We need a vacuum glass lifter that hangs from a customer's crane and carries 500 kg panes. Our dealers sell to glaziers and window factories, who would use it in the workshop and out in the yard. One operator should be able to turn the pane all the way round and tilt it between flat and upright by hand, with no powered movement apart from the vacuum. It must lock flat, upright and at least at every quarter turn. People pick panes up by eye, so allow for 50 mm off centre. A flat pane should hang level within 3 degrees. Reckon on 120 lifters a year.

Many of the panes are long and narrow, down to 300 mm wide. Some dealers will later want a layout for big square panes, so leave a way to that. In use it can be up to 2.3 m long. For the van it should come apart with hand tools into pieces no longer than 1.1 m, and the whole thing should stay under 90 kg. Cranes pick it up with a standard 1 t shackle: 10 mm bow, 11 mm pin, 17 mm jaw. It runs on 12 V, should be ready to lift within 10 seconds of gripping, and should do 100 lifts on a charge. Electrics to IP65.

EN 13155 applies. At the point where the alarm sounds it still has to hold twice the rated load, flat and upright. It keeps the pane if the power fails, and letting go takes two deliberate actions. Keep fingers safe where people turn it. We're a normal lifting-gear shop: welding, machining, sheet work and coating in house, with foundries, forges, moulders, platers and electronics houses that we can call on.

The designer's answer:

**Six pads, because the pane is narrow and may stand upright**

Flat, the pads carry the pane's 4.9 kN directly. Upright they hold it only by friction, and that case sets their number. A 300 mm pane leaves room for one row of pads, so I take 270 mm pads. Sealed on about 260 mm at the alarm's -70 kPa, each pulls 70 kPa x 0.0531 m² = 3.72 kN. With friction of 0.5, five pads hold 9.3 kN upright, or 1.9 times the load, which is too little. Six hold 11.15 kN, or 2.3 times on a plumb pane. Two rows would need pads under 150 mm across.

The pads sit 310, 600 and 890 mm either side of the centre, which makes the lifter 2050 mm long. Each hangs on a pin and rocks to find the glass.

**Plug-in arms on a star-shaped frame**

A single beam would be simpler, but it wouldn't fit the van or allow a square layout. Instead, two arms plug into a four-pointed frame, and its other two sockets stay free for the later layout.

With the load shared equally, each pad puts 817 N on its arm. At the socket's mouth, 240 mm out, that gives 817 x (70 + 360 + 650) mm = 882 N m. A 60 x 60 x 4 tube in S355 sees about 56 MPa.

A cross pin alone would let the arm droop. The pin has 0.7 mm of play and lies 60 mm inside the mouth, so the outer pad would sink almost 8 mm. An M12 bolt from below therefore draws the arm's tail onto the floor. The tail pulls with 882 N m / 120 mm = 7.4 kN and the mouth takes 9.8 kN, and a pane 50 mm off centre adds about 9 %, so the floor is 8 mm thick and the top plate 5 mm.

At 120 a year I weld the frame from laser-cut plates and folded walls. A casting would need a pattern and would still need machining.

**Turning without twisting the hoses**

If the control box turned with the pane, no rotary air joint would be needed, but the buttons would turn away from the operator. So the box stays on the carrier, and the vacuum passes down a hollow 35 mm spindle. A swivel with two O-rings, outside the load path, feeds the frame.

Upright, about 5.3 kN acts some 0.13 m below the carrier, which is 0.7 kN m. The bored spindle has a section modulus of 4155 mm³, so it sees about 170 MPa. It is tempered 42CrMo4. Two tapered roller bearings carry the hub. A collar between their cones takes the nut's clamping force past the rollers. The hub is turned separately and screwed in from below, so welding can't distort its bearing seats.

A pane 50 mm off centre puts 4905 N x 0.05 m = 245 N m on the rotation lock. At 54 mm radius that is 4.5 kN on a 16 mm pin, or 23 MPa in shear. The disc has eight notches, so it locks every 45 degrees.

The handles' tops are at 135 mm and everything that stands still above their path starts at 160 mm. That leaves the 25 mm of ISO 13854.

**Tilting: a folding arm and a latch**

Two lifting eyes would mean rehooking between flat and upright. A single arm that swings 86 degrees keeps the shackle in place. Its hinge lies 42 mm from the spindle. The top edges of its root plates slope by 4.3 degrees, so that on its stop the shackle's seat stands over the spindle. Swung the full 90 degrees, the seat would be 59 mm off and a centred pane would lean 3.5 degrees. The seat is 956 mm up, which at exact sizes just keeps a pane 50 mm off centre within 3 degrees. An arm 135 mm shorter would save headroom, but let that pane lean 3.5 degrees.

Upright, the load puts 920 N m on the latch. The striker is 199 mm from the hinge, so the hook holds 4.6 kN. The hook's jaw is an arc about its own pivot, so the load can't push it open. The 12 mm striker spans 70 mm between the cheeks and sees over 400 MPa in bending. It is a hardened dowel, since structural steel would yield.

One lever works both locks. Pushed it lifts the rotation pin, pulled it opens the hook, so it can't open both at once.

The arm is welded from 10 mm plates with a 6 mm web. At the lowest section beyond its root plates, 40 mm high, it carries up to 5.7 kN x 190 mm = 1080 N m, with the eye in its lowest place, and sees roughly 160 MPa.

**An eye that clears the turning pads**

The middle sleeves turn past the eye's inner edge with their tops at 116 mm, or 120 mm when they rock, and the arms pass under it at 108 mm. The eye plate's lowest edge is therefore at 145 mm, which leaves fingers the same 25 mm as at the handles. With the eye 33 mm lower, the arms would pass it by about 4 mm. I slope the plate by 18 degrees. Upright the pull then lies nearly in it, where a plate parallel to the glass would be pulled at 14 degrees, and a 10 mm shackle bow stays some 60 mm above the arms. Flat the pull meets the plate at about 14 degrees, which costs some 95 MPa of bending. The eye's post has four holes and can be set lower for upright lifts without turning. In its lowest place the eye comes within 6 mm of the glass, so the pane must end short of it.

**Vacuum, power and wiring**

A 0.9 litre tank with a check valve adds reserve to the 1.4 litres in pads and hoses. From -78 kPa down to the alarm at -70 kPa, the 2.3 litres allow 0.18 litres of free air to leak in, against 0.11 without the tank. The pump restarts at -74 kPa, before the alarm. The control valve stays where it was last pulsed, so a dead battery doesn't drop the pane. Opening it to a full tank brings the pads to about -30 kPa at once. A 25 l/min pump reaches -70 kPa in about 7 s, where half that flow would take about 14 s.

Release needs both buttons held for 2 s. The sounder has its own 9 V supply and no controller in its path.

Pumps, valves, switches, battery, bearings and panel devices are bought. The pads' hoses are 8 x 6 mm with quick couplings at the frame. They pass in front of the inner sleeves, and those to the middle and outer pads then run under the arms. Only the lid's loom, the aerial lead, the gauge hose and the stay rope run from the box to the lid.

**Assembly and service**

The welded frame, carrier and lifting arm are bored after welding, then coated or plated. Hub and bearings go into the frame from below. The carrier is lowered over the spindle and its nut tightened, then the swivel goes on. The lifting arm, control box, manifolds, arms and pads follow. Battery and board are reached through the lid. Removing an arm takes one clip, one pin, one bolt and its hose couplings.

**Check against the brief**

- Payload 500 kg and EN 13155: to be tested, with proof loads flat and upright.
- Twice the load at the alarm: missed upright with the pane 50 mm off centre. In total flat, 4.5 times. Upright with the post in its top place, the pane leans 14 degrees and pulls away from the pads, which leaves 11.15 kN / (4.76 + 0.5 x 1.19) kN = 2.08 times when centred. 50 mm off centre along the row, an outermost pad takes about 11 % more, which leaves it only about 1.9 times. Pads with more grip, or a deeper alarm with the pump's switch points moved too, must make that up before release. Wet glass must be tested. The worst pad under a short, stiff pane lying flat may carry an estimated 1.8 kN, which leaves 3.72 / 1.8 = 2.07 times. An alarm at -65 kPa would leave only 1.9 times there, and upright even when centred. So thin a margin on an assumed friction and an estimated pad load must be tested both ways, with the pane 50 mm off centre.
- Panes from 300 mm wide: met, pads are 270 mm. Across so narrow a pane they must be set within 15 mm of the middle. That misses the 50 mm allowed by eye, so the arms must get fold-away edge stops.
- Length: met, 2050 mm. Apart: met, longest piece about 1095 mm, the carrier with its arm folded.
- Mass under 90 kg: met as drawn, open with the changes in this text. A sum of the pieces comes to about 82 kg, so the changes must add less than 8 kg together.
- Level within 3 degrees: not shown. For a pane 50 mm off centre the shackle's seat must stand at least 50 mm / tan 3° = 954 mm up, and it stands 956 mm up, over the spindle. That gives 2.99 degrees with nothing to spare for tolerances: half a millimetre at the stop bar, at most 69 mm from the hinge, moves the seat almost 6 mm, or 0.3 degrees. The bar must become adjustable, and the level must be measured.
- Turning: endless with the post in its top place. By hand it is met for a centred pane, but missed for an upright one 50 mm off centre, as shown below. Tilting by hand: the arm swings 86 degrees, from upright to level, but missed with the rated pane, which the crane must lay flat or stand up. A hand-cranked, self-locking screw must replace the hook, for about 1000 N m with the pane 50 mm off centre.
- Locks: met upright and every 45 degrees of turning. Missed flat, where only the load holds the arm on its stop; a pane 50 mm off centre towards the hinge leaves hardly any force there, and a knock can lift it off. The screw will hold it there and stop it swinging.
- 50 mm off centre: the lock holds it. Two hands at 150 N each on the handles balance only about 13 mm, so a badly centred upright pane must be steadied at its edge. A self-locking worm with a crank must turn the hub instead.
- Shackle: met, the plate is 10 mm thick for the 17 mm jaw, and its 62 x 44 mm eye takes the bow or the pin. A large crane hook directly in the eye would come close to the turning arms, so a shackle is required.
- Finger safety: met at the handles. Met under the eye with the post in its top place: the plate's lowest edge, at 145 mm, leaves 37 mm over the turning arms and 25 mm over the middle sleeves when they rock.
- Ready in 10 s: about 7 s to -70 kPa, to be tested. 100 lifts: over 150 estimated, to be tested. Pumping for 12 s at 4 A takes 0.013 Ah, so 150 lifts use 2 of the battery's 9 Ah, before leaks and standby.
- 12 V: met, as battery, pump and valve are all 12 V. IP65: to be tested.
- Pane kept without power, two-action release: provided, to be tested.
- Square layout: sockets are there; the layout itself isn't designed yet.

Weak spots: there is one vacuum circuit, so a torn hose vents all six pads. That rules out sites where a second circuit is demanded. A second one with its own tank, valves and swivel passage must take three of them, the outer one of one arm and the other two of the opposite arm so that they balance, which hold an upright pane 2.08 / 2 = 1.04 times when centred, to be tested. 50 mm off centre its outer pad drops to about 0.9 times, so this circuit needs more grip as well. An upright pane hangs about 14 degrees out of plumb with the post in its top place. The lowest place brings that to about 3 degrees, but without turning. Whether 14 degrees counts as upright is still to be asked of the buyer; if not, eye and arms must be rearranged. Until the screw replaces the hook, a loaded latch can't be opened by hand, and nothing damps the tilt. The pane's lower edge must then be set down first, and the crane lays it flat. With the post in its lowest place, its lower pin sees about 230 MPa. At twice the load that is 460 MPa, above the yield of normalised C45, so the post pins must be made of tempered 42CrMo4.

The model below doesn't have the edge stops, the tilting screw, the worm, the second circuit, the extra grip or deeper alarm, the adjustable stop bar or the stronger post pins yet. All of these hold up its release, as do a new weight sum, a way for the stops to fold clear of the hoses and the eye, and a layout that finds room for the worm and the second circuit: only 13 mm lie between frame and carrier, and the control box is full.

design.py (build123d, millimetres) builds the pieces and their assembly, and ends with product, the parts list, where each made piece names the folder of its shop programs. Its other words: bodies: what moves as one, the first standing still; joins: how the copies of a body hold; joints: a tree, each at 0 in the pose drawn; stops: copies that meet at the end of a range; followers: pushed along until they touch; springs: their two ends; cables: drawn only; order: each copy with the way it comes from, and how far; show: about six seconds of the product at work; bends: pressed aside as the other moves; carries: the load of its use; yearly: how many are made in a year; spec: the ratings, loads, sizes and flows of such a product; tools: tool points with their payload. Part 1 of 3:

FILE: design.py
"""Crane-hung vacuum glass lifter: 500 kg, six pads in line, turned and tilted by hand.

x runs along the pad row, y along the folded lifting arm, z up from the glass.
"""
import math

from build123d import *


# ---------------------------------------------------------------- standard faces
G14, G14_PITCH = 13.16, 1.337            # G1/4, ISO 228
G18, G18_PITCH = 9.73, 0.907             # G1/8, ISO 228
LEAD_IN = 0.5                            # chamfer at the mouth of a fitted bore
CLEARANCE = {3: 3.4, 4: 4.5, 5: 5.5, 6: 6.6, 8: 9, 10: 11}      # holes for screws, ISO 273 medium
RELIEF_W = 3.15                          # groove at the end of a thread
HOSE_D = 8                               # polyurethane hose 8 x 6
HOSE_Z, HOSE_PITCH, HOSE_TURN, HOSE_LOOP = 35.5, 10, 230, 78      # their lanes under the arms
HOSE_FRONT, HOSE_DIP, HOSE_CROSS, HOSE_UNDER = -60, 370, 425, 525      # they pass in front of the inner sleeves, whose pads rock up close to the frame's floor

# ---------------------------------------------------------------- pads
PAD_X = (310, 600, 890)
PAD_D, RIM_D, DISC_D = 270, 240, 230
DISC_Z, DISC_T = 9, 15
DISC_TOP = DISC_Z + DISC_T
BEAD_Z, BEAD_H, BEAD_DEEP = 2, 4, 2      # groove that holds the seal on the disc
SEAL_FLOOR, SKIRT_Z, LIP_T, LIP_W = 3, 12, 1.5, 4
RIB_R, RIB_W, RIB_H, RIB_GAP = (20, 40, 60, 95, 107), 6, 3, 5      # rings that bear on the glass
PORT_Y, PORT_D, SCREEN_H = 80, 14, 5     # a screen under each port keeps grit out of the hoses
BOLT_PITCH, BOLT_D = 100, 10
FLANGE, FLANGE_T, FLANGE_R = 130, 5, 10
FLANGE_TOP = DISC_TOP + FLANGE_T
SLEEVE_L, SLEEVE_W, SLEEVE_TOP, SLEEVE_T, SLEEVE_R = 80, 70, 116, 4, 4
ELBOW_RISE, ELBOW_REACH, FITTING_L = 18, 23, 18

# ---------------------------------------------------------------- arms and cross pins
ARM, ARM_WALL, ARM_R, ARM_Z = 60, 4, 5, 78
ARM_FROM, ARM_TO = 95, 930
TAIL_X, TAIL_BOLT = 120, 12              # a bolt from below draws the arm's tail onto the socket's floor, so that it has no play to droop through
TAIL_NUT, TAIL_WASHER = (40, 50, 15), (13, 37, 3)
SOCKET_PIN_X = 180
PIN_D, PIN_HOLE, PIN_HEAD, PIN_HEAD_H, PIN_TIP = 13.8, 14.5, 20, 3, 10
CLIP_HOLE, CLIP_WIRE, CLIP_OFF, PIN_FLOAT = 3.2, 2.8, 2.6, 0.6      # a pin has this end play at its head and at its clip

# ---------------------------------------------------------------- centre frame
STAR_TIP, TOP_T, FLOOR_T, STAR_CORNER = 240, 5, 8, 10      # the floor takes 10 kN at each socket's mouth
BAY_CENTRE, BAY_R = 280, 239             # the four concave edges
SOCKET, SOCKET_W = 62, 61                # height and width inside
FRAME_LOW = ARM_Z - ARM / 2
FRAME_UNDER, FRAME_HIGH = FRAME_LOW - FLOOR_T, FRAME_LOW + SOCKET
FRAME_TOP = FRAME_HIGH + TOP_T
WALL_T, WALL_R, WALL_END = 4, 4, 238
BAY_WALL = 90                            # outer face of the diagonal walls
HANDLE_D, HANDLE_WALL, HANDLE_OUT, HANDLE_KNEE, HANDLE_END, HANDLE_R = 20, 2, 220, 72, -31, 50
PORT_Z = 61
MANIFOLD_BACK, MANIFOLD_L, MANIFOLD_W, MANIFOLD_H = 129, 90, 35, 28
COUPLING_PITCH, COUPLING_L = 30, 41
MANIFOLD_SCREW = (39.5, 6)               # along it and from its back
FEED_Y, FEED_DEEP, FEED_NOTCH = 13, 14, 20      # its outlet lies underneath, in a notch of the floor
GALLERY_Y, GALLERY_D, GALLERY_L, GALLERY_THREAD = 17, 8.8, 78, 7.5
PORT_DRILL, PORT_DEEP, PORT_THREAD = 11.8, 16, 11.5      # G1/4 port

# ---------------------------------------------------------------- rotation
SPINDLE_D, SLIP = 35, 0.04
BEARING_D, BEARING_T, CUP_T = 62, 18, 14           # tapered roller bearing 32007 X
BEARING_Z = (48, 90)
CUP_SEAT, CONE_SEAT = 61.97, 35.02       # N7 and m5
HUB_D, HUB_PLAY, HUB_TOP, ABUTMENT_D, COLLAR_D = 90, 0.3, FRAME_TOP + 1, 55, 41      # abutments of the 32007 X: room for the cages, and a drift reaches the cups
HUB_FLANGE, HUB_FLANGE_T, HUB_SCREW_R, HUB_SCREWS = 124, 8, 54, 8      # the frame lies on this flange
HUB_Z = FRAME_UNDER - HUB_FLANGE_T
SPINDLE_Z, SPINDLE_TOP, SPINDLE_HEAD, SPINDLE_SHOULDER, NUT_D = 40, 218, 46, 180, 24
NECK_D, NECK_L, HEAD_FLATS, HEAD_FLATS_H = 20, 5, 41, 5
GLAND_BORE, GLAND_DEEP, GLAND_LEAD = 16, 20, (1, 2.5)      # the swivel's nose turns in it
SWIVEL_T, SWIVEL_SPIGOT, SWIVEL_PLAY, SWIVEL_BORE, SWIVEL_SCREW_R, SWIVEL_SINK = 16, 4, 0.1, 7, 38, (10, 8)
SWIVEL_SCREW_DEEP, SWIVEL_PORT_DEEP, SWIVEL_PORT_Z = 14, 43, HUB_Z - 8
NOSE_D, NOSE_TOP, GROOVE_D, GROOVE_W, GROOVE_Z = 15.7, 57, 12.6, 2.65, (46.5, 52.5)      # two O-rings 12 x 2, squeezed 15 %
SPACER_D, SEAL_T = 45, 7
INDEX_D, INDEX_T, INDEX_HOLE, NOTCHES = 120, 10, 47, 8      # locks every 45 degrees, for the in-line and the diagonal layout
INDEX_Y, INDEX_PIN, NOTCH_W = 54, 16, 16.3
INDEX_SCREW_R, INDEX_SCREW_DEEP, INDEX_SINK = 38, 16, 13.5

# ---------------------------------------------------------------- carrier; outlines are (y, z) or (y, z, radius)
PLATE = 10
CARRIER_IN, CARRIER_Z, CARRIER_TOP = 46, 128, 182
TILT = (-42, 167)
TILT_STAND = 85.7                        # the arm's stop: here the shackle's seat stands over the spindle, so that the pane hangs level
TILT_LEAN = math.radians(90 - TILT_STAND)      # slope of the root cheeks' top edge, which then lies flat on the stop bar
TILT_PIN, BUSH_D, BUSH_FLANGE, BUSH_FLANGE_T, BUSH_EASE = 20, 25, 34, 1.5, 0.3
TILT_PLAY = 0.1                          # half of it is left once the bushes are pressed in and the pin is plated
LUG_R = 24
LEVER, LEVER_D, LEVER_PLAY = (103, 146), 15, 0.08
HOOK, STRIKER, DOWEL, DOWEL_HOLE = (164, 166), (152, 213), 12, 11.97      # hardened dowels, pressed in
LIFT_PIN = (143, 169)
EAR_TOP = 200                            # the striker stays clear of the ears, even with the buffer squeezed
STOP_Y, STOP_Z, STOP_T, STOP_H, HORN_Y = TILT[0] - LUG_R, 211, 15, 25, -93      # the bar that ends the tilt lies in two horns
SHELF_Z, SHELF_T, SHELF_W, SHELF_L, SHELF_Y = 153, 6, 124, 68, -139
FINGER_Z = FRAME_TOP + HANDLE_D + 25     # nothing that stands still over the handles' path is lower: 25 mm for fingers, ISO 13854
TAIL_END, TAIL_T, TAIL_TOP = 274, 8, 172
SEAT_Y, SEAT_T, SEAT_Z, SEAT_TOP = 204, 20, 162, 191      # seat of the hook's spring; the arm's web meets it when the buffer is 8 mm in
CARRIER_SIDE = [(SHELF_Y - SHELF_L / 2, SHELF_Z), (SHELF_Y - SHELF_L / 2, 145, 3), (-110, CARRIER_Z, 20), (120, CARRIER_Z, 20), (165, 146, 20),
                (190, FINGER_Z, 20), (TAIL_END, FINGER_Z), (TAIL_END, TAIL_TOP, 3), (238, TAIL_TOP, 5), (228, CARRIER_TOP, 5),
                (174, CARRIER_TOP, 5), (160, EAR_TOP, 2), (148, EAR_TOP, 2), (145, CARRIER_TOP, 5),
                (-20, CARRIER_TOP, 5), (-32, TILT[1] + LUG_R, 12), (-50, TILT[1] + LUG_R, 10), (STOP_Y, STOP_Z),
                (STOP_Y - STOP_T, STOP_Z), (STOP_Y - STOP_T, STOP_Z + STOP_H), (HORN_Y, STOP_Z + STOP_H, 3), (HORN_Y, SHELF_Z, 3)]
BLOCK_BACK = -28                         # clear of the reamer that passes through both sides for the tilt bushes
BLOCK_FRONT, GUIDE_W, GUIDE_FRONT, GUIDE_TOP, GUIDE_FILLET = 38, 28, 67, 170, 8.5
GUIDE_DEEP, STEM_D, STEM_HOLE = 38, 10, 10.2
BRIDGE_FROM, BRIDGE_TO, BRIDGE_Z, BRIDGE_T, BRIDGE_HOLE = 70, 133, 173, 5, 16      # sunk between the sides and welded from above, clear of the rockers

# ---------------------------------------------------------------- locks and lever
PIN_TIP_Z, PIN_SHOULDER, STUD_D, STUD_L, STUD_SLOT = 117, 138, 8, 18, 2
HEAD_W, HEAD_L, HEAD_H, TRUNNION_D, TRUNNION_Z, SIDE_PLAY = 20, 30, 25, 14, 178, 0.5
INDEX_SPRING = dict(wire=1.2, outer=14, coils=6, free=40, fitted=CARRIER_Z + GUIDE_DEEP - PIN_SHOULDER)
HOOK_T, HOOK_GAP, HOOK_BACK, HOOK_SPRING_Z, HOOK_SEAT_Y, HOOK_SEAT_D = 20, 0.8, 177, 180, 172, 10
HOOK_SHOULDER, HOOK_TOE, HOOK_HEEL = 27.5, 6, -13      # the toe under the bridge stops the opening, so that the shoulder can't get behind the striker
ADJUSTER_D, ADJUSTER_L = 12, 12
HOOK_SPRING = dict(wire=1.2, outer=9.5, coils=12, free=50, fitted=SEAT_Y + SEAT_T - ADJUSTER_L - HOOK_SEAT_Y)
PUSH, PULL = 13, 10                      # lever: pushed it frees the rotation, pulled it frees the tilt
INDEX_LIFT, HOOK_OPEN = 12, 24
ROCKER_T, ROCKER_HUB, ROCKER_GAP = 6, 25, 0.2
ROCKER_IN = CARRIER_IN / 2 - SIDE_PLAY - ROCKER_T
LEVER_END, ROD_X, ROD_FLAT, ROD_FLAT_L, ROD_SPIGOT, ROD_SPIGOT_L = 107, 97, 5, 16, 8, 10
BALL_D, BALL_Z, BALL_SEAT, BALL_THREAD, BALL_STUD = 32, 268, 14, 10, 15

# ---------------------------------------------------------------- lifting arm
ARM_IN = 70                              # between the root cheeks
TILT_GRIP = ARM_IN + 2 * PLATE + 0.5
TILT_STUD, TILT_STUD_L, TILT_HEAD, TILT_HEAD_H, TILT_COLLAR, TILT_FLATS = 16, 26, 32, 7, 2, 27
BEAM_Z, WEB_T, WEB_FROM, HEAD_Y = 198, 6, 204, 567
ROOT_CHEEK = [(TILT[0], TILT[1] - LUG_R), (15, TILT[1] - LUG_R, 40), (200, 176, 40), (288, 176, 4), (288, 201, 6),
              (143, 226, 15), (88, TILT[1] + LUG_R / math.cos(TILT_LEAN) + (88 - TILT[0]) * math.tan(TILT_LEAN), 10),
              (TILT[0] - LUG_R * math.sin(TILT_LEAN), TILT[1] + LUG_R * math.cos(TILT_LEAN))]
BEAM_CHEEK = [(196, BEAM_Z, 8), (HEAD_Y, BEAM_Z), (HEAD_Y, 254, 2), (305, 238, 40), (278, 243, 40), (243, 230, 40), (196, 224, 10)]
POST_W, POST_D, POST_WALL, POST_R, POST_PLAY = 60, 40, 3, 5, 0.5
POST_Y, POST_TOP, POST_HOLE_Z, POST_PITCH, POST_HOLES = 675, 417, 181, 70, 4
HEAD_IN = POST_W / 2 + POST_PLAY
POST_HEAD, POST_HEAD_H = 24, 11
# The eye plate slopes along the line of pull, so that it isn't bent and a shackle in it clears the sleeves when the frame turns
EYE_Z, EYE_SLOPE, EYE_T = 160.5, 18, 10  # its middle plane on the post's axis; its lowest edge leaves fingers 25 mm over the rocked sleeves
EYE_BACK, EYE_W, EYE_CENTRE, EYE_R, EYE_PLAY = -33, 82, 47, 52, 0.4      # along the plate, from the post's axis
EYE_HOLE = [(-31, 33, 8), (31, 33, 8), (31, 77, 24), (-31, 77, 24)]
HEAD_FOOT = [(y, EYE_Z + (y - POST_Y) * math.tan(math.radians(EYE_SLOPE)) + (EYE_T / 2 + POST_PLAY) / math.cos(math.radians(EYE_SLOPE)), 2) for y in (653, 701)]
HEAD_PLATE = [(HEAD_Y, BEAM_Z), (HEAD_FOOT[0][0], BEAM_Z, 30), *HEAD_FOOT, (HEAD_FOOT[1][0], 301, 14), (HEAD_Y, 253)]
KNOB_Y, KNOB_D, KNOB_H, BUFFER_D, BUFFER_H = 250, 40, 20, 40, 30
SEAT_CORNER = (SEAT_Y + SEAT_T - TILT[0], SEAT_TOP - TILT[1])
TILT_DIP = round(math.degrees(math.asin((BEAM_Z - TILT[1]) / math.hypot(*SEAT_CORNER)) - math.atan2(SEAT_CORNER[1], SEAT_CORNER[0])), 2)

# ---------------------------------------------------------------- control box
SHEET, SHEET_R, CORNER_GAP = 2, 2, 0.2
BOX_SEAL = (6.7, 11, 1)                  # a bonded seal closes each stud's hole in the floor
BOX_W, BOX_L, BOX_Y, BOX_Z, BOX_H = 273, 213, -203.5, FINGER_Z, 103.5
BOX_FRONT, BOX_REAR = BOX_Y - BOX_L / 2, BOX_Y + BOX_L / 2
LID_W, LID_L, LID_TOP, LID_H = 275, 215, 281, 17
LID_IN = LID_TOP - SHEET
NECK_TOP, NECK_H, OPENING_W, OPENING_L, OPENING_R = 276, 24, 250, 190, 5
GASKET_T, GASKET_W = 5, 8                # squeezed 40 %, and 30 % once the hinges have taken up their play
HINGE, HINGE_Y, LUG_T, LUG_PLAY, HINGE_HOLE, HINGE_R, LID_OPEN = (-143, 256), 65, 3, 0.6, 5.5, 5.5, 100      # (x, z)
STAY_AT, STAY_THREAD, STAY_EYE = (60, -291), 5, 18      # a rope from an eye bolt to a lug in the lid holds it open
PANEL_X = 32
GAUGE_AT, METER_AT = (PANEL_X - 30, -157), (PANEL_X + 30, -157)
GRIP_AT, RELEASE_AT, SOUNDER_AT = (PANEL_X - 20, -207), (PANEL_X + 20, -207), (PANEL_X, -247)
LOCK_AT, RADIO_AT, RADIO_SCREW = (87, BOX_Y), (-51, -222), (17, 39)
GAUGE_D, METER_D, BUTTON_D, LOCK_D, GLAND_D, PANEL_PLAY = 40, 28, 22, 19, 14, 0.3      # barrels of the panel devices
ISOLATOR_AT = (-43, 234)                 # (x, z) in the front wall
SOCKET_AT, AERIAL_AT, BREATHER_AT = (-64, 222), (-110, 180), (-109, 224)      # (x, z) in the rear wall, clear of the lifting arm
BREATHER_D = 32                          # the pump's exhaust leaves the box by it and the control valve vents the pads through it
CAM_L, CAM_W, CAM_T, CAM_SQUARE, CAM_EDGE, CAM_RAMP = 44, 20, 4, 8, 0.5, 15
DECK_W, DECK_L, DECK_T = 248, 188, 6
DECK_Z = BOX_Z + SHEET
DECK_TOP = DECK_Z + DECK_T
BOX_STUDS, BOX_STUD_L = [(x, y) for x in (-44, 44) for y in (-160, -118)], 25
BATTERY, BATTERY_X, BATTERY_PLAY = (65, 151, 94), -84.5, 1          # 12 V 9 Ah block
STRAP_W, STRAP_IN, STRAP_L, STRAP_SCREW, CUSHION_T, CUSHION_SQUEEZE = 24, 152, 187, 88.5, 4, 1.2
STRAP_H = DECK_Z + BATTERY[2] + CUSHION_T - CUSHION_SQUEEZE + SHEET - DECK_TOP
PUMP_AT, PUMP_FEET, MOUNT_H = (99, -213), (36, 122), 8
PUMP_INLET = (-12, 47, 68)
TANK_X, TANK_W, TANK_H, TANK_WALL, TANK_R, TANK_L, TANK_END_T = 10, 120, 60, 3, 4, 140, 10      # the vacuum reserve, 0.9 l
TANK_TOP = DECK_TOP + TANK_H
VALVE_Y, VALVE_T, VALVE_FROM, VALVE_TO = -122, 25, TANK_X - TANK_W / 2, 122      # the valve block is the tank's rear end
TANK_REAR = VALVE_Y - VALVE_T / 2
TANK_SCREWS, TANK_SCREW_DEEP = [(x, y) for x in (-20, 25) for y in (TANK_REAR - TANK_L - TANK_END_T / 2, VALVE_Y)], 15
PUMP_SWITCH_X, CHECK_X, CONTROL_X, BARB_X, ALARM_X = -4, 26, 69, 95, 110      # places along the valve block
CONTROL, CONTROL_PORTS, CONTROL_SCREWS, CONTROL_BORE = (58, 22, 16), (-9, 9), (-24, 24), 6      # the control valve's foot: tank port, pad port
VALVE_AXIS, VALVE_GALLERY = TANK_TOP - 26, 48      # the pad side's gallery; three cross holes at this height open into the tank
FILTER, FILTER_STEM, FILTER_REACH, GROMMET = 30, 33, 9, (12, 18, 21)      # the filter hangs outside the rear wall, bowl down
BOWL_D, BOWL_THREAD = 26, 5
BOARD_AT, BOARD_W, BOARD_L, BOARD_T, BOARD_INSET, PILLAR_H = (TANK_X, -223), 100, 100, 1.6, 5, 6
BOARD_Z = TANK_TOP + PILLAR_H
PLUGS = dict(battery=(-40, 20), isolator=(-40, -24), charger=(-43, 33), lid=(-16, 43), cell=(2, 43), sensor=(12, 43), alarm=(27, 43), valve=(44, 28), pump=(42, -32))
PLUG_H, POWER_PLUG_H, POWER_PITCH = 7, 11, 3.96
CELL_AT, CELL_HOLDER = (-13, -157), (54, 30, 20)      # 9 V block, which works the sounder when the battery doesn't
STRIP_AT, STRIP = (-14, -218), (12, 74, 21)

BELOW, ABOVE = (Align.CENTER, Align.CENTER, Align.MAX), (Align.CENTER, Align.CENTER, Align.MIN)


# ================================================================ sketch helpers
def outline(corners, origin=(0, 0), plane=Plane.XY):
    """A face through corners (u, v) or (u, v, radius), drawn about origin."""
    with BuildSketch(plane) as face:
        points = [(c[0] - origin[0], c[1] - origin[1]) for c in corners]
        Polygon(*points, align=None)
        for point, corner in zip(points, corners):
            if len(corner) > 2:
                fillet(face.vertices().sort_by_distance((*point, 0))[0], corner[2])
    return face.sketch


def half_section(corners):
    """The half section (r, z) of a round piece."""
    return outline(corners, plane=Plane.XZ)


def bent_strip(path, t, r, plane=Plane.XY):
    """The section of a strip of thickness t, bent with the inner radius r along its middle line."""
    with BuildSketch(plane) as face:
        with BuildLine():
            FilletPolyline(*path, radius=r + t / 2)
        trace(line_width=t)
    return face.sketch


def about(point, origin):
    return point[0] - origin[0], point[1] - origin[1]


def polar(r, degrees, centre=(0, 0)):
    return centre[0] + r * math.cos(math.radians(degrees)), centre[1] + r * math.sin(math.radians(degrees))


def point_of(d, angle=118):
    """Height of a drill's point."""
    return d / 2 / math.tan(math.radians(angle / 2))


def drilled(d, depth, thread=0, thread_depth=0, angle=118):
    """A blind hole down from z = 0, with its drill point and its thread."""
    mouth = [(thread / 2, 0), (thread / 2, -thread_depth), (d / 2, -thread_depth)] if thread else [(d / 2, 0)]
    with BuildPart() as hole:
        revolve(half_section([(0, 0), *mouth, (d / 2, -depth), (0, -depth - point_of(d, angle))]), Axis.Z)
    return hole.part


def reamed(d, depth, both=False):
    """A fitted bore up from z = 0, with a lead-in at its top, or at both ends."""
    r = d / 2
    foot = [(r + LEAD_IN, 0), (r, LEAD_IN)] if both else [(r, 0)]
    with BuildPart() as hole:
        revolve(half_section([(0, 0), *foot, (r, depth - LEAD_IN), (r + LEAD_IN, depth), (0, depth)]), Axis.Z)
    return hole.part


# ================================================================ pads
def disc_profile():
    r = DISC_D / 2
    return [(r - 0.5, DISC_T), (r, DISC_T - 0.5), (r, BEAD_Z + BEAD_H), (r - BEAD_DEEP, BEAD_Z + BEAD_H), (r - BEAD_DEEP, BEAD_Z),
            (r, BEAD_Z), (r, 0.5), (r - 0.5, 0)]


def make_pad_disc():
    with BuildPart() as disc:
        revolve(half_section([(0, DISC_T), *disc_profile(), (0, 0)]), Axis.Z)
        with GridLocations(BOLT_PITCH, BOLT_PITCH, 2, 2):
            Hole(BOLT_D / 2)
        with GridLocations(0, 2 * PORT_Y, 1, 2):
            Hole(G14 / 2)
    return disc.part


def make_pad_seal():
    r, rim, lip, floor, bead = DISC_D / 2, RIM_D / 2, PAD_D / 2, DISC_Z - SEAL_FLOOR, DISC_Z + BEAD_Z
    with BuildPart() as seal:
        revolve(half_section([(0, floor), (r + 1, floor, 6), (lip - LIP_W, 0), (lip, 0), (lip, LIP_T, 1), (rim, SKIRT_Z, 3), (rim, DISC_TOP, 3),
                              (r, DISC_TOP), (r, bead + BEAD_H), (r - BEAD_DEEP, bead + BEAD_H), (r - BEAD_DEEP, bead), (r, bead),
                              (r, DISC_Z), (0, DISC_Z)]), Axis.Z)
        with BuildSketch(Plane.XY.offset(floor)):            # grip rings, slotted so that the air passes
            for radius in reversed(RIB_R):
                Circle(radius + RIB_W / 2)
                Circle(radius - RIB_W / 2, mode=Mode.SUBTRACT)
            Rectangle(DISC_D, RIB_GAP, mode=Mode.SUBTRACT)
            Rectangle(RIB_GAP, DISC_D, mode=Mode.SUBTRACT)
        extrude(amount=-RIB_H)
        with GridLocations(0, 2 * PORT_Y, 1, 2):
            Hole(PORT_D / 2)
    return seal.part


def make_pad_flange():
    with BuildPart() as flange:
        with BuildSketch():
            RectangleRounded(FLANGE, FLANGE, FLANGE_R)
            with GridLocations(BOLT_PITCH, BOLT_PITCH, 2, 2):
                Circle(CLEARANCE[BOLT_D] / 2, mode=Mode.SUBTRACT)
        extrude(amount=FLANGE_T)
    return flange.part


def sleeve_path():
    y, top = (SLEEVE_W - SLEEVE_T) / 2, SLEEVE_TOP - FLANGE_TOP - SLEEVE_T / 2
    return [(-y, 0), (-y, top), (y, top), (y, 0)]


def make_sleeve():
    """An inverted U; it rocks 5.5 degrees each way on its pin, so that the pad finds the glass and the sleeve stays under the eye."""
    with BuildPart() as sleeve:
        extrude(bent_strip(sleeve_path(), SLEEVE_T, SLEEVE_R, Plane.YZ), SLEEVE_L / 2, both=True)
        with Locations(Plane.XZ.shift_origin((0, 0, ARM_Z - FLANGE_TOP))):
            Hole(PIN_HOLE / 2)
    return sleeve.part


def make_arm():
    with BuildPart() as arm:
        with BuildSketch(Plane.YZ):
            RectangleRounded(ARM, ARM, ARM_R)
            RectangleRounded(ARM - 2 * ARM_WALL, ARM - 2 * ARM_WALL, ARM_R - ARM_WALL, mode=Mode.SUBTRACT)
        extrude(amount=ARM_TO - ARM_FROM)
        with BuildSketch(Plane.XZ):
            with Locations(*[(x - ARM_FROM, 0) for x in (SOCKET_PIN_X, *PAD_X)]):
                Circle(PIN_HOLE / 2)
        extrude(amount=ARM, both=True, mode=Mode.SUBTRACT)
        with Locations((TAIL_X - ARM_FROM, 0)):
            Cylinder(PIN_HOLE / 2, ARM, align=BELOW, mode=Mode.SUBTRACT)
    return arm.part


def make_tail_nut():      # lies on the tube's floor and is welded through its open end
    with BuildPart() as block:
        Box(*TAIL_NUT, align=ABOVE)
        Hole(TAIL_BOLT / 2)
    return block.part


def clevis_profile(grip, head, head_h):
    r, end = PIN_D / 2, -grip - PIN_TIP
    return [(r - 1.5, end), (r, end + 1.5), (r, 0), (head / 2, 0), (head / 2, head_h - 0.5), (head / 2 - 0.5, head_h)]


def clevis_pin(grip, head, head_h):
    with BuildPart() as pin:
        revolve(half_section([(0, -grip - PIN_TIP), *clevis_profile(grip, head, head_h), (0, head_h)]), Axis.Z)
        with Locations(Plane.YZ.shift_origin((0, 0, -grip - CLIP_OFF))):
            Hole(CLIP_HOLE / 2)
    return pin.part


def make_cross_pin():
    return clevis_pin(SLEEVE_W, PIN_HEAD, PIN_HEAD_H)


# ================================================================ centre frame
def star():
    with BuildSketch() as face:
        Rectangle(2 * STAR_TIP, 2 * STAR_TIP)
        with GridLocations(2 * BAY_CENTRE, 2 * BAY_CENTRE, 2, 2):
            Circle(BAY_R, mode=Mode.SUBTRACT)
        fillet([v for v in face.vertices() if max(abs(v.X), abs(v.Y)) > STAR_TIP - 0.1], STAR_CORNER)
        Circle((HUB_D + HUB_PLAY) / 2, mode=Mode.SUBTRACT)
    return face.sketch


def make_top_plate():
    with BuildPart() as plate:
        extrude(star(), TOP_T)
    return plate.part


def bolt_circle(r, count, half_step=0.5):
    return [polar(r, (k + half_step) * 360 / count) for k in range(count)]


FEEDS = (-45, -135)                      # the two bays that hold a manifold


def make_bottom_plate():
    with BuildPart() as plate:
        extrude(star(), FLOOR_T)
        with BuildSketch():
            with PolarLocations(TAIL_X, 4):
                Circle(PIN_HOLE / 2)
            with Locations(*bolt_circle(HUB_SCREW_R, HUB_SCREWS)):
                Circle(6 / 2)
            with Locations(*[Rot(0, 0, angle) for angle in FEEDS]):
                with Locations(*[(MANIFOLD_BACK + MANIFOLD_SCREW[1], k * MANIFOLD_SCREW[0]) for k in (-1, 1)]):
                    Circle(CLEARANCE[5] / 2)
                with Locations((MANIFOLD_BACK + FEED_Y + FEED_NOTCH / 2, 0)):
                    SlotCenterToCenter(FEED_NOTCH, FEED_NOTCH)
        extrude(amount=FLOOR_T, mode=Mode.SUBTRACT)
    return plate.part


def wall_path():
    """Middle line of the wall round the bay between +x and +y."""
    side = (SOCKET_W + WALL_T) / 2
    knee = (BAY_WALL - WALL_T / 2) * math.sqrt(2) - side
    return [(WALL_END, side), (knee, side), (side, knee), (side, WALL_END)]


def make_bay_wall():
    with BuildPart() as wall:
        extrude(bent_strip(wall_path(), WALL_T, WALL_R), SOCKET, dir=(0, 0, 1))
        with Locations(Plane.XZ.shift_origin((SOCKET_PIN_X, 0, ARM / 2)), Plane.YZ.shift_origin((0, SOCKET_PIN_X, ARM / 2))):
            Hole(PIN_HOLE / 2, SOCKET)
    return wall.part


def handle_path():
    return [(HANDLE_OUT, HANDLE_END), (HANDLE_OUT, HANDLE_KNEE), (HANDLE_KNEE, HANDLE_OUT), (HANDLE_END, HANDLE_OUT)]


def make_handle():
    with BuildPart() as handle:
        with BuildLine():
            path = FilletPolyline(*handle_path(), radius=HANDLE_R)
        with BuildSketch(Plane((*handle_path()[0], 0), z_dir=(0, 1, 0))):
            Circle(HANDLE_D / 2)
            Circle(HANDLE_D / 2 - HANDLE_WALL, mode=Mode.SUBTRACT)
        sweep(path=path)
    return handle.part


def make_manifold():
    """Its back lies on y = 0 and its three ports face +y."""
    z = PORT_Z - FRAME_LOW
    with BuildPart() as manifold:
        Box(MANIFOLD_L, MANIFOLD_W, MANIFOLD_H, align=(Align.CENTER, Align.MIN, Align.MIN))
        with Locations(*[Plane((k * COUPLING_PITCH, MANIFOLD_W, z), z_dir=(0, 1, 0)) for k in (-1, 0, 1)]):
            add(drilled(PORT_DRILL, PORT_DEEP, G14, PORT_THREAD), mode=Mode.SUBTRACT)
        with Locations(Plane((MANIFOLD_L / 2, GALLERY_Y, z), z_dir=(1, 0, 0))):
            add(drilled(GALLERY_D, GALLERY_L, G18, GALLERY_THREAD), mode=Mode.SUBTRACT)
        with Locations(Plane((0, FEED_Y, 0), z_dir=(0, 0, -1))):
            add(drilled(PORT_DRILL, FEED_DEEP, G14, PORT_THREAD - 1), mode=Mode.SUBTRACT)
        with Locations(*[(side * MANIFOLD_SCREW[0], MANIFOLD_SCREW[1]) for side in (-1, 1)]):
            Hole(5 / 2)
    return manifold.part


# ================================================================ rotation
HUB_H = HUB_TOP - HUB_Z
LAND = (BEARING_Z[0] + BEARING_T - HUB_Z, BEARING_Z[1] - HUB_Z)      # the two cups sit against it
THREAD_RUNOUT = 3
SWIVEL_SCREWS = bolt_circle(SWIVEL_SCREW_R, 4, 0)


def hub_outside():
    flange, r = HUB_FLANGE / 2, HUB_D / 2
    return [(flange - 1, 0), (flange, 1), (flange, HUB_FLANGE_T), (r, HUB_FLANGE_T), (r, HUB_H - 1), (r - 1, HUB_H)]


def hub_inside():
    seat, land = CUP_SEAT / 2, ABUTMENT_D / 2
    return [(seat + 1, HUB_H), (seat, HUB_H - 1), (seat, LAND[1]), (land, LAND[1]), (land, LAND[0]), (seat, LAND[0]), (seat, 1), (seat + 1, 0)]


def make_hub():      # screwed into the finished frame from below
    with BuildPart() as hub:
        revolve(half_section(hub_outside() + hub_inside()), Axis.Z)
        with Locations(*bolt_circle(HUB_SCREW_R, HUB_SCREWS)):
            Hole(CLEARANCE[6] / 2)
        with Locations(*[(*at, HUB_H) for at in bolt_circle(INDEX_SCREW_R, NOTCHES)]):
            add(drilled(5, INDEX_SCREW_DEEP, 6, INDEX_SCREW_DEEP - THREAD_RUNOUT), mode=Mode.SUBTRACT)
        with Locations(*[Plane((*at, 0), z_dir=(0, 0, -1)) for at in SWIVEL_SCREWS]):
            add(drilled(4.2, SWIVEL_SCREW_DEEP, 5, SWIVEL_SCREW_DEEP - THREAD_RUNOUT), mode=Mode.SUBTRACT)
    return hub.part


def spindle_profile():
    """From the nut's end down to the head; z = 0 is the head's underside."""
    r, slip, nut = CONE_SEAT / 2, (SPINDLE_D - SLIP) / 2, NUT_D / 2
    top, shoulder, seat, head = (z - SPINDLE_Z for z in (SPINDLE_TOP, SPINDLE_SHOULDER, BEARING_Z[0] + BEARING_T - 1, BEARING_Z[0]))
    return [(nut - 2, top), (nut, top - 2), (nut, shoulder + NECK_L), (NECK_D / 2, shoulder + NECK_L), (NECK_D / 2, shoulder), (slip - 1, shoulder),
            (slip, shoulder - 2), (slip, seat + 1), (r, seat), (r, head), (SPINDLE_HEAD / 2, head), (SPINDLE_HEAD / 2, 0)]


def gland_profile():
    """The O-rings enter over a long chamfer and pass no edge."""
    r = GLAND_BORE / 2
    return [(r + GLAND_LEAD[0], 0), (r, GLAND_LEAD[1]), (r, GLAND_DEEP), (PORT_DRILL / 2, GLAND_DEEP)]


def make_spindle():      # hollow: the vacuum passes down it
    top, bore = SPINDLE_TOP - SPINDLE_Z, PORT_DRILL / 2
    with BuildPart() as spindle:
        revolve(half_section([*spindle_profile(), *gland_profile(), (bore, top - PORT_THREAD), (G14 / 2, top - PORT_THREAD), (G14 / 2, top)]), Axis.Z)
        with BuildSketch():      # a 41 mm socket, put into the hub's bore, holds this hexagon while the nut is tightened to 250 N m
            Circle(SPINDLE_HEAD)
            RegularPolygon(HEAD_FLATS / 2, 6, major_radius=False, mode=Mode.SUBTRACT)
        extrude(amount=HEAD_FLATS_H, mode=Mode.SUBTRACT)
    return spindle.part


COLLAR_H = LAND[1] - LAND[0]


def make_bearing_collar():      # between the cones: it takes the nut's force past the rollers, and is faced to leave them 0.03 of end play
    with BuildPart() as collar:
        Cylinder(COLLAR_D / 2, COLLAR_H, align=ABOVE)
        Hole(SPINDLE_D / 2)
        chamfer(collar.edges().filter_by(GeomType.CIRCLE), LEAD_IN)
    return collar.part


def swivel_profile():
    """From the nose's tip to the underside; z = 0 is the face on the hub."""
    nose, spigot, r, tip = NOSE_D / 2, (CUP_SEAT - SWIVEL_PLAY) / 2, HUB_D / 2, NOSE_TOP - HUB_Z
    return [(nose - LEAD_IN, tip), (nose, tip - LEAD_IN), (nose, SWIVEL_SPIGOT), (spigot - LEAD_IN, SWIVEL_SPIGOT), (spigot, SWIVEL_SPIGOT - LEAD_IN),
            (spigot, 0), (r, 0), (r, 1 - SWIVEL_T), (r - 1, -SWIVEL_T)]


def make_swivel():      # closes the hub, and leads the air from both manifolds into the spindle
    tip, port = NOSE_TOP - HUB_Z, SWIVEL_PORT_Z - HUB_Z
    with BuildPart() as swivel:
        revolve(half_section([(0, tip), *swivel_profile(), (0, -SWIVEL_T)]), Axis.Z)
        with BuildSketch(*[Plane.XY.offset(z - HUB_Z) for z in GROOVE_Z]):
            Circle(NOSE_D)
            Circle(GROOVE_D / 2, mode=Mode.SUBTRACT)
        extrude(amount=GROOVE_W / 2, both=True, mode=Mode.SUBTRACT)
        with Locations((0, 0, tip)):
            add(drilled(SWIVEL_BORE, tip - port, angle=140), mode=Mode.SUBTRACT)
        with Locations(*[Plane((*polar(HUB_D / 2, angle), port), z_dir=(*polar(1, angle), 0)) for angle in FEEDS]):
            add(drilled(GALLERY_D, SWIVEL_PORT_DEEP, G18, GALLERY_THREAD), mode=Mode.SUBTRACT)
        with Locations(*[Plane((*at, -SWIVEL_T), z_dir=(0, 0, -1)) for at in SWIVEL_SCREWS]):
            CounterBoreHole(CLEARANCE[5] / 2, SWIVEL_SINK[0] / 2, SWIVEL_SINK[1], SWIVEL_T)
    return swivel.part


SPACER_H = CARRIER_Z - BEARING_Z[1] - BEARING_T


def make_spacer():      # the lip seal runs on it
    with BuildPart() as spacer:
        Cylinder(SPACER_D / 2, SPACER_H, align=ABOVE)
        Hole(SPINDLE_D / 2)
        chamfer(spacer.edges().filter_by(GeomType.CIRCLE), LEAD_IN)
    return spacer.part


def make_index_disc():
    with BuildPart() as disc:
        with BuildSketch():
            Circle(INDEX_D / 2)
            Circle(INDEX_HOLE / 2, mode=Mode.SUBTRACT)
            with PolarLocations(INDEX_Y + NOTCH_W / 2, NOTCHES):
                SlotCenterToCenter(NOTCH_W, NOTCH_W, mode=Mode.SUBTRACT)
        extrude(amount=INDEX_T)
        with Locations(*[(*at, INDEX_T) for at in bolt_circle(INDEX_SCREW_R, NOTCHES)]):
            CounterSinkHole(CLEARANCE[6] / 2, INDEX_SINK / 2, counter_sink_angle=90)
    return disc.part


# ================================================================ carrier
def make_carrier_side():
    with BuildPart() as side:
        extrude(outline(CARRIER_SIDE, TILT), PLATE)
        for centre, d in ((TILT, BUSH_D), (LEVER, LEVER_D), (HOOK, DOWEL_HOLE)):
            with Locations(about(centre, TILT)):
                add(reamed(d, PLATE, both=True), mode=Mode.SUBTRACT)
    return side.part


def block_plan():
    x, nose = CARRIER_IN / 2, GUIDE_W / 2
    return [(-x, BLOCK_BACK), (x, BLOCK_BACK), (x, BLOCK_FRONT), (nose, BLOCK_FRONT, GUIDE_FILLET), (nose, GUIDE_FRONT, 4),
            (-nose, GUIDE_FRONT, 4), (-nose, BLOCK_FRONT, GUIDE_FILLET), (-x, BLOCK_FRONT)]


def make_spindle_block():
    """Clamped on the spindle; its nose guides the index pin."""
    with BuildPart() as block:
        extrude(outline(block_plan()), CARRIER_TOP - CARRIER_Z)
        with Locations((0, BLOCK_FRONT, GUIDE_TOP - CARRIER_Z)):
            Box(CARRIER_IN, GUIDE_FRONT, GUIDE_TOP, align=(Align.CENTER, Align.MIN, Align.MIN), mode=Mode.SUBTRACT)
        Hole(SPINDLE_D / 2)
        Cone(SPINDLE_D / 2 + LEAD_IN, SPINDLE_D / 2, LEAD_IN, align=ABOVE, mode=Mode.SUBTRACT)
        with Locations((0, INDEX_Y)):
            Hole(STEM_HOLE / 2)
            Cylinder(INDEX_PIN / 2, GUIDE_DEEP, align=ABOVE, mode=Mode.SUBTRACT)
            Cone(INDEX_PIN / 2 + LEAD_IN, INDEX_PIN / 2, LEAD_IN, align=ABOVE, mode=Mode.SUBTRACT)
    return block.part


def make_bridge():
    with BuildPart() as bridge:
        with BuildSketch():
            with Locations((0, BRIDGE_FROM - LEVER[0])):
                Rectangle(CARRIER_IN, BRIDGE_TO - BRIDGE_FROM, align=(Align.CENTER, Align.MIN))
            Circle(BRIDGE_HOLE / 2, mode=Mode.SUBTRACT)              # reaches the rocker's screw
        extrude(amount=BRIDGE_T)
    return bridge.part


def make_spring_seat():
    with BuildPart() as seat:
        with Locations((0, SEAT_Z - HOOK_SPRING_Z)):
            Box(CARRIER_IN, SEAT_TOP - SEAT_Z, SEAT_T, align=(Align.CENTER, Align.MIN, Align.MIN))
        Hole(ADJUSTER_D / 2)
    return seat.part


def make_tail_plate():      # the arm's buffer lands on it
    with BuildPart() as plate:
        Box(CARRIER_IN, TAIL_END - SEAT_Y - SEAT_T, TAIL_T, align=(Align.CENTER, Align.MIN, Align.MIN))
    return plate.part


def make_stop_bar():
    with BuildPart() as bar:
        Box(ARM_IN + 2 * PLATE, STOP_H, STOP_T, align=(Align.CENTER, Align.MIN, Align.MIN))
    return bar.part


def make_shelf():      # it ends short of the handles' path
    with BuildPart() as shelf:
        with BuildSketch():
            RectangleRounded(SHELF_W, SHELF_L, 15)
            with Locations(*[about(p, (0, SHELF_Y)) for p in BOX_STUDS]):
                Circle(CLEARANCE[6] / 2, mode=Mode.SUBTRACT)
        extrude(amount=SHELF_T)
    return shelf.part


def bush_profile():
    r = (BUSH_D + SLIP) / 2
    return [(r - 0.5, PLATE), (r, PLATE - 1), (r, 0), (BUSH_FLANGE / 2, 0), (BUSH_FLANGE / 2, -BUSH_FLANGE_T)]


def make_tilt_bush():
    bore = TILT_PIN / 2
    with BuildPart() as bush:
        revolve(half_section([*bush_profile(), (bore + BUSH_EASE, -BUSH_FLANGE_T), (bore, BUSH_EASE - BUSH_FLANGE_T),
                              (bore, PLATE - BUSH_EASE), (bore + BUSH_EASE, PLATE)]), Axis.Z)
    return bush.part


def tilt_pin_profile():
    r, stud, relief, end = (TILT_PIN - TILT_PLAY) / 2, TILT_STUD / 2, -TILT_GRIP - 2.5, -TILT_GRIP - TILT_STUD_L
    return [(stud - 1.5, end), (stud, end + 1.5), (stud, relief - RELIEF_W), (stud - 1.5, relief - RELIEF_W), (stud - 1.5, relief), (stud, relief), (stud, -TILT_GRIP),
            (r - 0.5, -TILT_GRIP), (r, 0.5 - TILT_GRIP), (r, 0), (TILT_HEAD / 2, 0), (TILT_HEAD / 2, TILT_HEAD_H - 1), (TILT_HEAD / 2 - 1, TILT_HEAD_H)]


def make_tilt_pin():
    with BuildPart() as pin:
        revolve(half_section([(0, -TILT_GRIP - TILT_STUD_L), *tilt_pin_profile(), (0, TILT_HEAD_H)]), Axis.Z)
        with Locations((0, 0, TILT_COLLAR)):
            with GridLocations(0, TILT_FLATS + TILT_HEAD, 1, 2):     # spanner flats
                Box(TILT_HEAD, TILT_HEAD, TILT_HEAD_H, align=ABOVE, mode=Mode.SUBTRACT)
    return pin.part


# ================================================================ locks
def index_pin_profile(stock=0.0):
    r, stem, stud = (INDEX_PIN - SLIP) / 2 + stock, STEM_D / 2, STUD_D / 2
    shoulder, neck = PIN_SHOULDER - PIN_TIP_Z, GUIDE_TOP - PIN_TIP_Z
    return [(stud - 1, neck + STUD_L), (stud, neck + STUD_L - 1), (stud, neck + 2), (stud - 1, neck + 2), (stud - 1, neck), (stem, neck), (stem, shoulder),
            (r, shoulder), (r, 1 + stock), (r - 1 - stock, 0)]


def make_index_pin():
    with BuildPart() as pin:
        revolve(half_section([(0, GUIDE_TOP - PIN_TIP_Z + STUD_L), *index_pin_profile(), (0, 0)]), Axis.Z)
        with Locations((0, 0, GUIDE_TOP - PIN_TIP_Z + STUD_L)):      # a screwdriver draws it into its head from above
            Box(STEM_D, STUD_SLOT, STUD_SLOT, align=BELOW, mode=Mode.SUBTRACT)
    return pin.part


def make_index_head():
    with BuildPart() as head:
        Box(HEAD_W, HEAD_L, HEAD_H, align=ABOVE)
        with Locations(Plane.YZ.shift_origin((0, 0, TRUNNION_Z - GUIDE_TOP))):       # the rocker lifts it by these
            Cylinder(TRUNNION_D / 2, CARRIER_IN - 2 * SIDE_PLAY)
        Hole(STUD_D / 2)
    return head.part


HOOK_BORE = DOWEL + 0.1


def make_tilt_hook():
    """The arm's striker cams it back and it snaps over; its jaw is an arc about the pivot, so the load can't open it.

    With the rated pane upright it holds 4.6 kN, and a hand can't open it. The pane's lower edge is set down first, and the crane lays it flat or stands it up.
    """
    striker = about(STRIKER, HOOK)
    reach, lean, clear = math.hypot(*striker), math.degrees(math.atan2(striker[1], striker[0])), DOWEL / 2 + HOOK_GAP
    nose, jaw, throat = polar(reach + clear, lean + 9), polar(reach + clear, lean), polar(clear, lean - 110, striker)
    front, back = BRIDGE_TO - HOOK[0], HOOK_BACK - HOOK[0]
    edge = Vector(front, BRIDGE_Z - HOOK[1]).rotate(Axis.Z, HOOK_OPEN)      # where the bridge's lower edge lies when the hook is open
    under = Vector(-1, 0).rotate(Axis.Z, HOOK_OPEN)
    root, toe = edge + under * ((front - edge.X) / under.X), edge + under * HOOK_TOE
    with BuildPart() as hook:
        with BuildSketch():
            with BuildLine():
                Polyline((front, HOOK_SHOULDER), root, toe, (toe.X, HOOK_HEEL))
                FilletPolyline((toe.X, HOOK_HEEL), (back, HOOK_HEEL), (back, 36), (8, 69), (-4, 69), radius=8)
                RadiusArc((-4, 69), nose, -19)
                RadiusArc(nose, jaw, reach + clear)
                RadiusArc(jaw, throat, clear)
                FilletPolyline(throat, (-2, HOOK_SHOULDER), (front, HOOK_SHOULDER), radius=7)
            make_face()
        extrude(amount=HOOK_T)
        add(reamed(HOOK_BORE, HOOK_T), mode=Mode.SUBTRACT)
        with Locations(about(LIFT_PIN, HOOK)):
            add(reamed(DOWEL_HOLE, HOOK_T), mode=Mode.SUBTRACT)
        with Locations(Plane((HOOK_SEAT_Y - HOOK[0], HOOK_SPRING_Z - HOOK[1], HOOK_T / 2), z_dir=(1, 0, 0))):
            Cylinder(HOOK_SEAT_D / 2, HOOK_T, align=ABOVE, mode=Mode.SUBTRACT)
    return hook.part


def make_rocker():      # one finger lifts the index pin, the other the hook; its two shoulders stop on the bridge
    index = TRUNNION_Z - TRUNNION_D / 2 - ROCKER_GAP - LEVER[1]
    latch = LIFT_PIN[1] - DOWEL / 2 - ROCKER_GAP - LEVER[1]
    shoulder = lambda u, angle: (BRIDGE_Z - LEVER[1] - u * math.sin(math.radians(angle))) / math.cos(math.radians(angle))
    with BuildPart() as rocker:
        extrude(outline([(-58, index), (-58, 13, 3), (-13, -13, 8), (13, -13, 8), (49, 7, 3), (49, latch), (31, latch, 3), (26, shoulder(26, PULL)),
                         (-28, shoulder(28, PUSH)), (-32, 16, 3), (-41, 16, 3), (-44, index)]), ROCKER_T)
        add(reamed(LEVER_D, ROCKER_T), mode=Mode.SUBTRACT)
    return rocker.part


def make_rocker_hub():
    with BuildPart() as hub:
        Box(ROCKER_HUB, ROCKER_HUB, 2 * ROCKER_IN)
        with Locations((0, 0, -ROCKER_IN)):
            add(reamed(LEVER_D, 2 * ROCKER_IN), mode=Mode.SUBTRACT)
        with Locations(Plane.ZX):
            Cylinder(CLEARANCE[6] / 2, ROCKER_HUB, align=ABOVE, mode=Mode.SUBTRACT)
    return hub.part


LEVER_FROM = -CARRIER_IN / 2 - PLATE


def make_lever_shaft():
    """Along z, with z = 0 in the middle of the carrier; the rod stands on +y."""
    with BuildPart() as shaft:
        with Locations((0, 0, LEVER_FROM)):
            Cylinder((LEVER_D - LEVER_PLAY) / 2, LEVER_END - LEVER_FROM, align=ABOVE)
        chamfer(shaft.edges().filter_by(GeomType.CIRCLE), LEAD_IN)
        with Locations((0, ROD_FLAT, ROD_X)):
            Box(LEVER_D, LEVER_D, ROD_FLAT_L, align=(Align.CENTER, Align.MIN, Align.CENTER), mode=Mode.SUBTRACT)
        for z, d in ((0, 6), (ROD_X, ROD_SPIGOT)):
            with Locations(Plane.ZX.shift_origin((0, 0, z))):
                Hole(d / 2)
    return shaft.part


ROD_L = BALL_Z - BALL_SEAT - LEVER[1] - ROD_FLAT


def lever_rod_profile():
    r, spigot, stud, top = LEVER_D / 2, (ROD_SPIGOT - 0.2) / 2, BALL_THREAD / 2, ROD_L + BALL_STUD
    return [(spigot - LEAD_IN, -ROD_SPIGOT_L), (spigot, LEAD_IN - ROD_SPIGOT_L), (spigot, 0), (r, 0), (r, ROD_L),
            (stud - 1.2, ROD_L), (stud - 1.2, ROD_L + RELIEF_W), (stud, ROD_L + RELIEF_W), (stud, top - 1), (stud - 1, top)]


def make_lever_rod():
    with BuildPart() as rod:
        revolve(half_section([(0, -ROD_SPIGOT_L), *lever_rod_profile(), (0, ROD_L + BALL_STUD)]), Axis.Z)
    return rod.part


def coil(spring):
    with BuildPart() as tube:
        Cylinder(spring["outer"] / 2, spring["fitted"], align=ABOVE)
        Hole(spring["outer"] / 2 - spring["wire"])
    return tube.part


def make_index_spring():
    return coil(INDEX_SPRING)

def make_hook_spring():
    return coil(HOOK_SPRING)


# ================================================================ lifting arm
def make_root_cheek():
    with BuildPart() as cheek:
        extrude(outline(ROOT_CHEEK, TILT), PLATE)
        Cylinder(LUG_R, PLATE, align=ABOVE)
        add(reamed(TILT_PIN, PLATE), mode=Mode.SUBTRACT)
        with Locations(about(STRIKER, TILT)):
            add(reamed(DOWEL_HOLE, PLATE), mode=Mode.SUBTRACT)
    return cheek.part


def make_beam_cheek():
    with BuildPart() as cheek:
        extrude(outline(BEAM_CHEEK, (HEAD_Y, BEAM_Z)), PLATE)
    return cheek.part


def make_head_plate():
    with BuildPart() as plate:
        extrude(outline(HEAD_PLATE, (POST_Y, POST_HOLE_Z)), PLATE)
        with Locations((0, 0), (0, POST_PITCH)):
            Hole(PIN_HOLE / 2)
    return plate.part


def make_web():
    narrow, end = ARM_IN / 2 - PLATE, POST_Y - POST_D / 2 - 1
    half = [(narrow, WEB_FROM), (narrow, HEAD_Y), (HEAD_IN, HEAD_Y), (HEAD_IN, end)]
    with BuildPart() as web:
        extrude(outline(half + [(-x, y) for x, y in reversed(half)], (0, KNOB_Y)), WEB_T)
        Hole(CLEARANCE[8] / 2)
    return web.part


def make_buffer_knob():
    """The round nut of the rubber buffer under the web."""
    with BuildPart() as knob:
        Cylinder(KNOB_D / 2, KNOB_H, align=ABOVE)
        chamfer(knob.edges().filter_by(GeomType.CIRCLE), LEAD_IN)
        Hole(8 / 2)
    return knob.part


def make_post():
    """Its foot is mitred and ends half-way through the eye plate.

    The long arms pass the eye only with the post in its top place. The other holes hang the pane nearer to plumb, for lifts without turning or without these arms.
    """
    with BuildPart() as post:
        with BuildSketch(Plane.XY.offset(POST_TOP - EYE_Z)):
            RectangleRounded(POST_W, POST_D, POST_R)
            RectangleRounded(POST_W - 2 * POST_WALL, POST_D - 2 * POST_WALL, POST_R - POST_WALL, mode=Mode.SUBTRACT)
        extrude(amount=EYE_Z - POST_TOP - POST_D)
        split(bisect_by=Plane.XY.rotated((EYE_SLOPE, 0, 0)))
        with BuildSketch(Plane.YZ):
            with Locations(*[(0, POST_HOLE_Z - EYE_Z + k * POST_PITCH) for k in range(POST_HOLES)]):
                Circle(PIN_HOLE / 2)
        extrude(amount=POST_W, both=True, mode=Mode.SUBTRACT)
    return post.part


def make_eye_plate():
    """The post stands in its window and is welded all round from below, so that no bead lies under the head plates."""
    x, slope = EYE_W / 2, math.radians(EYE_SLOPE)
    shift = EYE_T / 2 * math.tan(slope)
    with BuildPart() as eye:
        with BuildSketch():
            with Locations((0, EYE_CENTRE)):
                Circle(EYE_R)
            add(outline([(-x, EYE_BACK, 3), (x, EYE_BACK, 3), (x, EYE_CENTRE), (-x, EYE_CENTRE)]))
            add(outline(EYE_HOLE), mode=Mode.SUBTRACT)               # takes a 1 t shackle
            with Locations((0, shift / 2)):
                RectangleRounded(POST_W + EYE_PLAY, POST_D / math.cos(slope) + shift, POST_R - 1, mode=Mode.SUBTRACT)
        extrude(amount=EYE_T)
    return eye.part


POST_GRIP = 2 * (HEAD_IN + PLATE)


def make_post_pin():
    return clevis_pin(POST_GRIP, POST_HEAD, POST_HEAD_H)


# ================================================================ control box
def tray(w, l, h):
    """Folded from one blank, open toward +z; the four corner seams are welded."""
    bend, slit = SHEET + SHEET_R, SHEET + CORNER_GAP
    with BuildPart() as part:
        for across, along, plane in ((w, l, Plane.XZ), (l, w, Plane.YZ)):
            u = (across - SHEET) / 2
            extrude(bent_strip([(-u, h), (-u, SHEET / 2), (u, SHEET / 2), (u, h)], SHEET, SHEET_R, plane), along / 2 - bend, both=True)
            with BuildSketch(plane):
                with Locations((-u, bend + SHEET), (u, bend + SHEET)):
                    Rectangle(SHEET, h - bend - SHEET, align=(Align.CENTER, Align.MIN))
            extrude(amount=along / 2 - slit, both=True)
    return part.part


FRONT_HOLES = [(ISOLATOR_AT, BUTTON_D + PANEL_PLAY)]
REAR_HOLES = [(at, GLAND_D + PANEL_PLAY) for at in (SOCKET_AT, AERIAL_AT)] + [(BREATHER_AT, BREATHER_D + PANEL_PLAY), ((ALARM_X, VALVE_AXIS), GROMMET[1])]
RADIO_SCREWS = [(RADIO_AT[0] + k * RADIO_SCREW[0], RADIO_AT[1] + k * RADIO_SCREW[1]) for k in (1, -1)]
LID_HOLES = [(at, d + PANEL_PLAY) for at, d in ((GAUGE_AT, GAUGE_D), (METER_AT, METER_D), (SOUNDER_AT, METER_D), (GRIP_AT, BUTTON_D),
                                                (RELEASE_AT, BUTTON_D), (LOCK_AT, LOCK_D))] + [(at, CLEARANCE[3]) for at in RADIO_SCREWS]


def make_box():
    with BuildPart() as box:
        add(tray(BOX_W, BOX_L, BOX_H))
        with Locations(*[about(p, (0, BOX_Y)) for p in BOX_STUDS]):
            Hole(CLEARANCE[6] / 2, 2 * SHEET)
        for y, holes in ((-BOX_L / 2, FRONT_HOLES), (BOX_L / 2, REAR_HOLES)):
            for (x, z), d in holes:
                with Locations(Plane((x, y, z - BOX_Z), z_dir=(0, y, 0))):
                    Hole(d / 2, 2 * SHEET)
    return box.part


NECK_W, NECK_LEN = BOX_W - 2 * SHEET, BOX_L - 2 * SHEET


def make_box_neck():      # carries the seal face and the catch for the lock
    with BuildPart() as neck:
        add(tray(NECK_W, NECK_LEN, NECK_H))
        with BuildSketch():
            RectangleRounded(OPENING_W, OPENING_L, OPENING_R)
        extrude(amount=SHEET, mode=Mode.SUBTRACT)
    return neck.part


def make_lid():
    """Built face down, so that its y is the box's -y."""
    with BuildPart() as lid:
        add(tray(LID_W, LID_L, LID_H))
        for (x, y), d in LID_HOLES:
            with Locations((x, BOX_Y - y)):
                Hole(d / 2, 2 * SHEET)
    return lid.part


def make_gasket():
    with BuildPart() as gasket:
        with BuildSketch():
            RectangleRounded(OPENING_W + 2 * GASKET_W - 2, OPENING_L + 2 * GASKET_W - 2, 5)
            RectangleRounded(OPENING_W - 2, OPENING_L - 2, 4, mode=Mode.SUBTRACT)
        extrude(amount=GASKET_T)
    return gasket.part


BOX_FACE, LID_FACE = -BOX_W / 2 - HINGE[0], -LID_W / 2 - HINGE[0]      # from the hinge's axis


def make_box_lug():      # two carry the hinge, and a third in the lid takes the stay
    with BuildPart() as lug:
        extrude(outline([(BOX_FACE, HINGE_R), (-HINGE_R, HINGE_R, 5), (-HINGE_R, -3, 5), (BOX_FACE - 3, -18), (BOX_FACE, -18)]), LUG_T)
        Hole(HINGE_HOLE / 2)
    return lug.part


def make_lid_lug():      # its tail backs up the stay
    tail = polar(9, math.degrees(-math.acos(BOX_FACE / 9)) - LID_OPEN)
    top = LID_TOP - SHEET - SHEET_R - HINGE[1]
    with BuildPart() as lug:
        extrude(outline([(LID_FACE, top), (LID_FACE - 3, top), (-HINGE_R, 2, 5), tail, (1, -HINGE_R, 4), (LID_FACE, -2, 4)]), LUG_T)
        Hole(HINGE_HOLE / 2)
    return lug.part


def cam_outline():
    with BuildSketch() as face:
        with Locations((-CAM_W / 2, 0)):
            RectangleRounded(CAM_L + CAM_W / 2, CAM_W, 6, align=(Align.MIN, Align.CENTER))
        Rectangle(CAM_SQUARE + 0.2, CAM_SQUARE + 0.2, mode=Mode.SUBTRACT)
    return face.sketch


def make_lock_cam():      # its ramp rises 3.5 and draws the lid 2 into the gasket
    with BuildPart() as cam:
        extrude(cam_outline(), CAM_T)
        split(bisect_by=Plane((0, CAM_W / 2, CAM_EDGE), z_dir=(0, *polar(1, 90 - CAM_RAMP))), keep=Keep.BOTTOM)
    return cam.part


def grid(centre, w, l):
    return [(centre[0] + i * w / 2, centre[1] + j * l / 2) for i in (-1, 1) for j in (-1, 1)]


STRAP_SCREWS = [(BATTERY_X, BOX_Y + k * STRAP_SCREW) for k in (-1, 1)]
PUMP_MOUNTS = grid(PUMP_AT, *PUMP_FEET)
PILLARS = grid(BOARD_AT, BOARD_W - 2 * BOARD_INSET, BOARD_L - 2 * BOARD_INSET)
DECK_TAPS, TANK_SINK = [(p, 4) for p in STRAP_SCREWS + PUMP_MOUNTS] + [(STAY_AT, STAY_THREAD)], 11.3
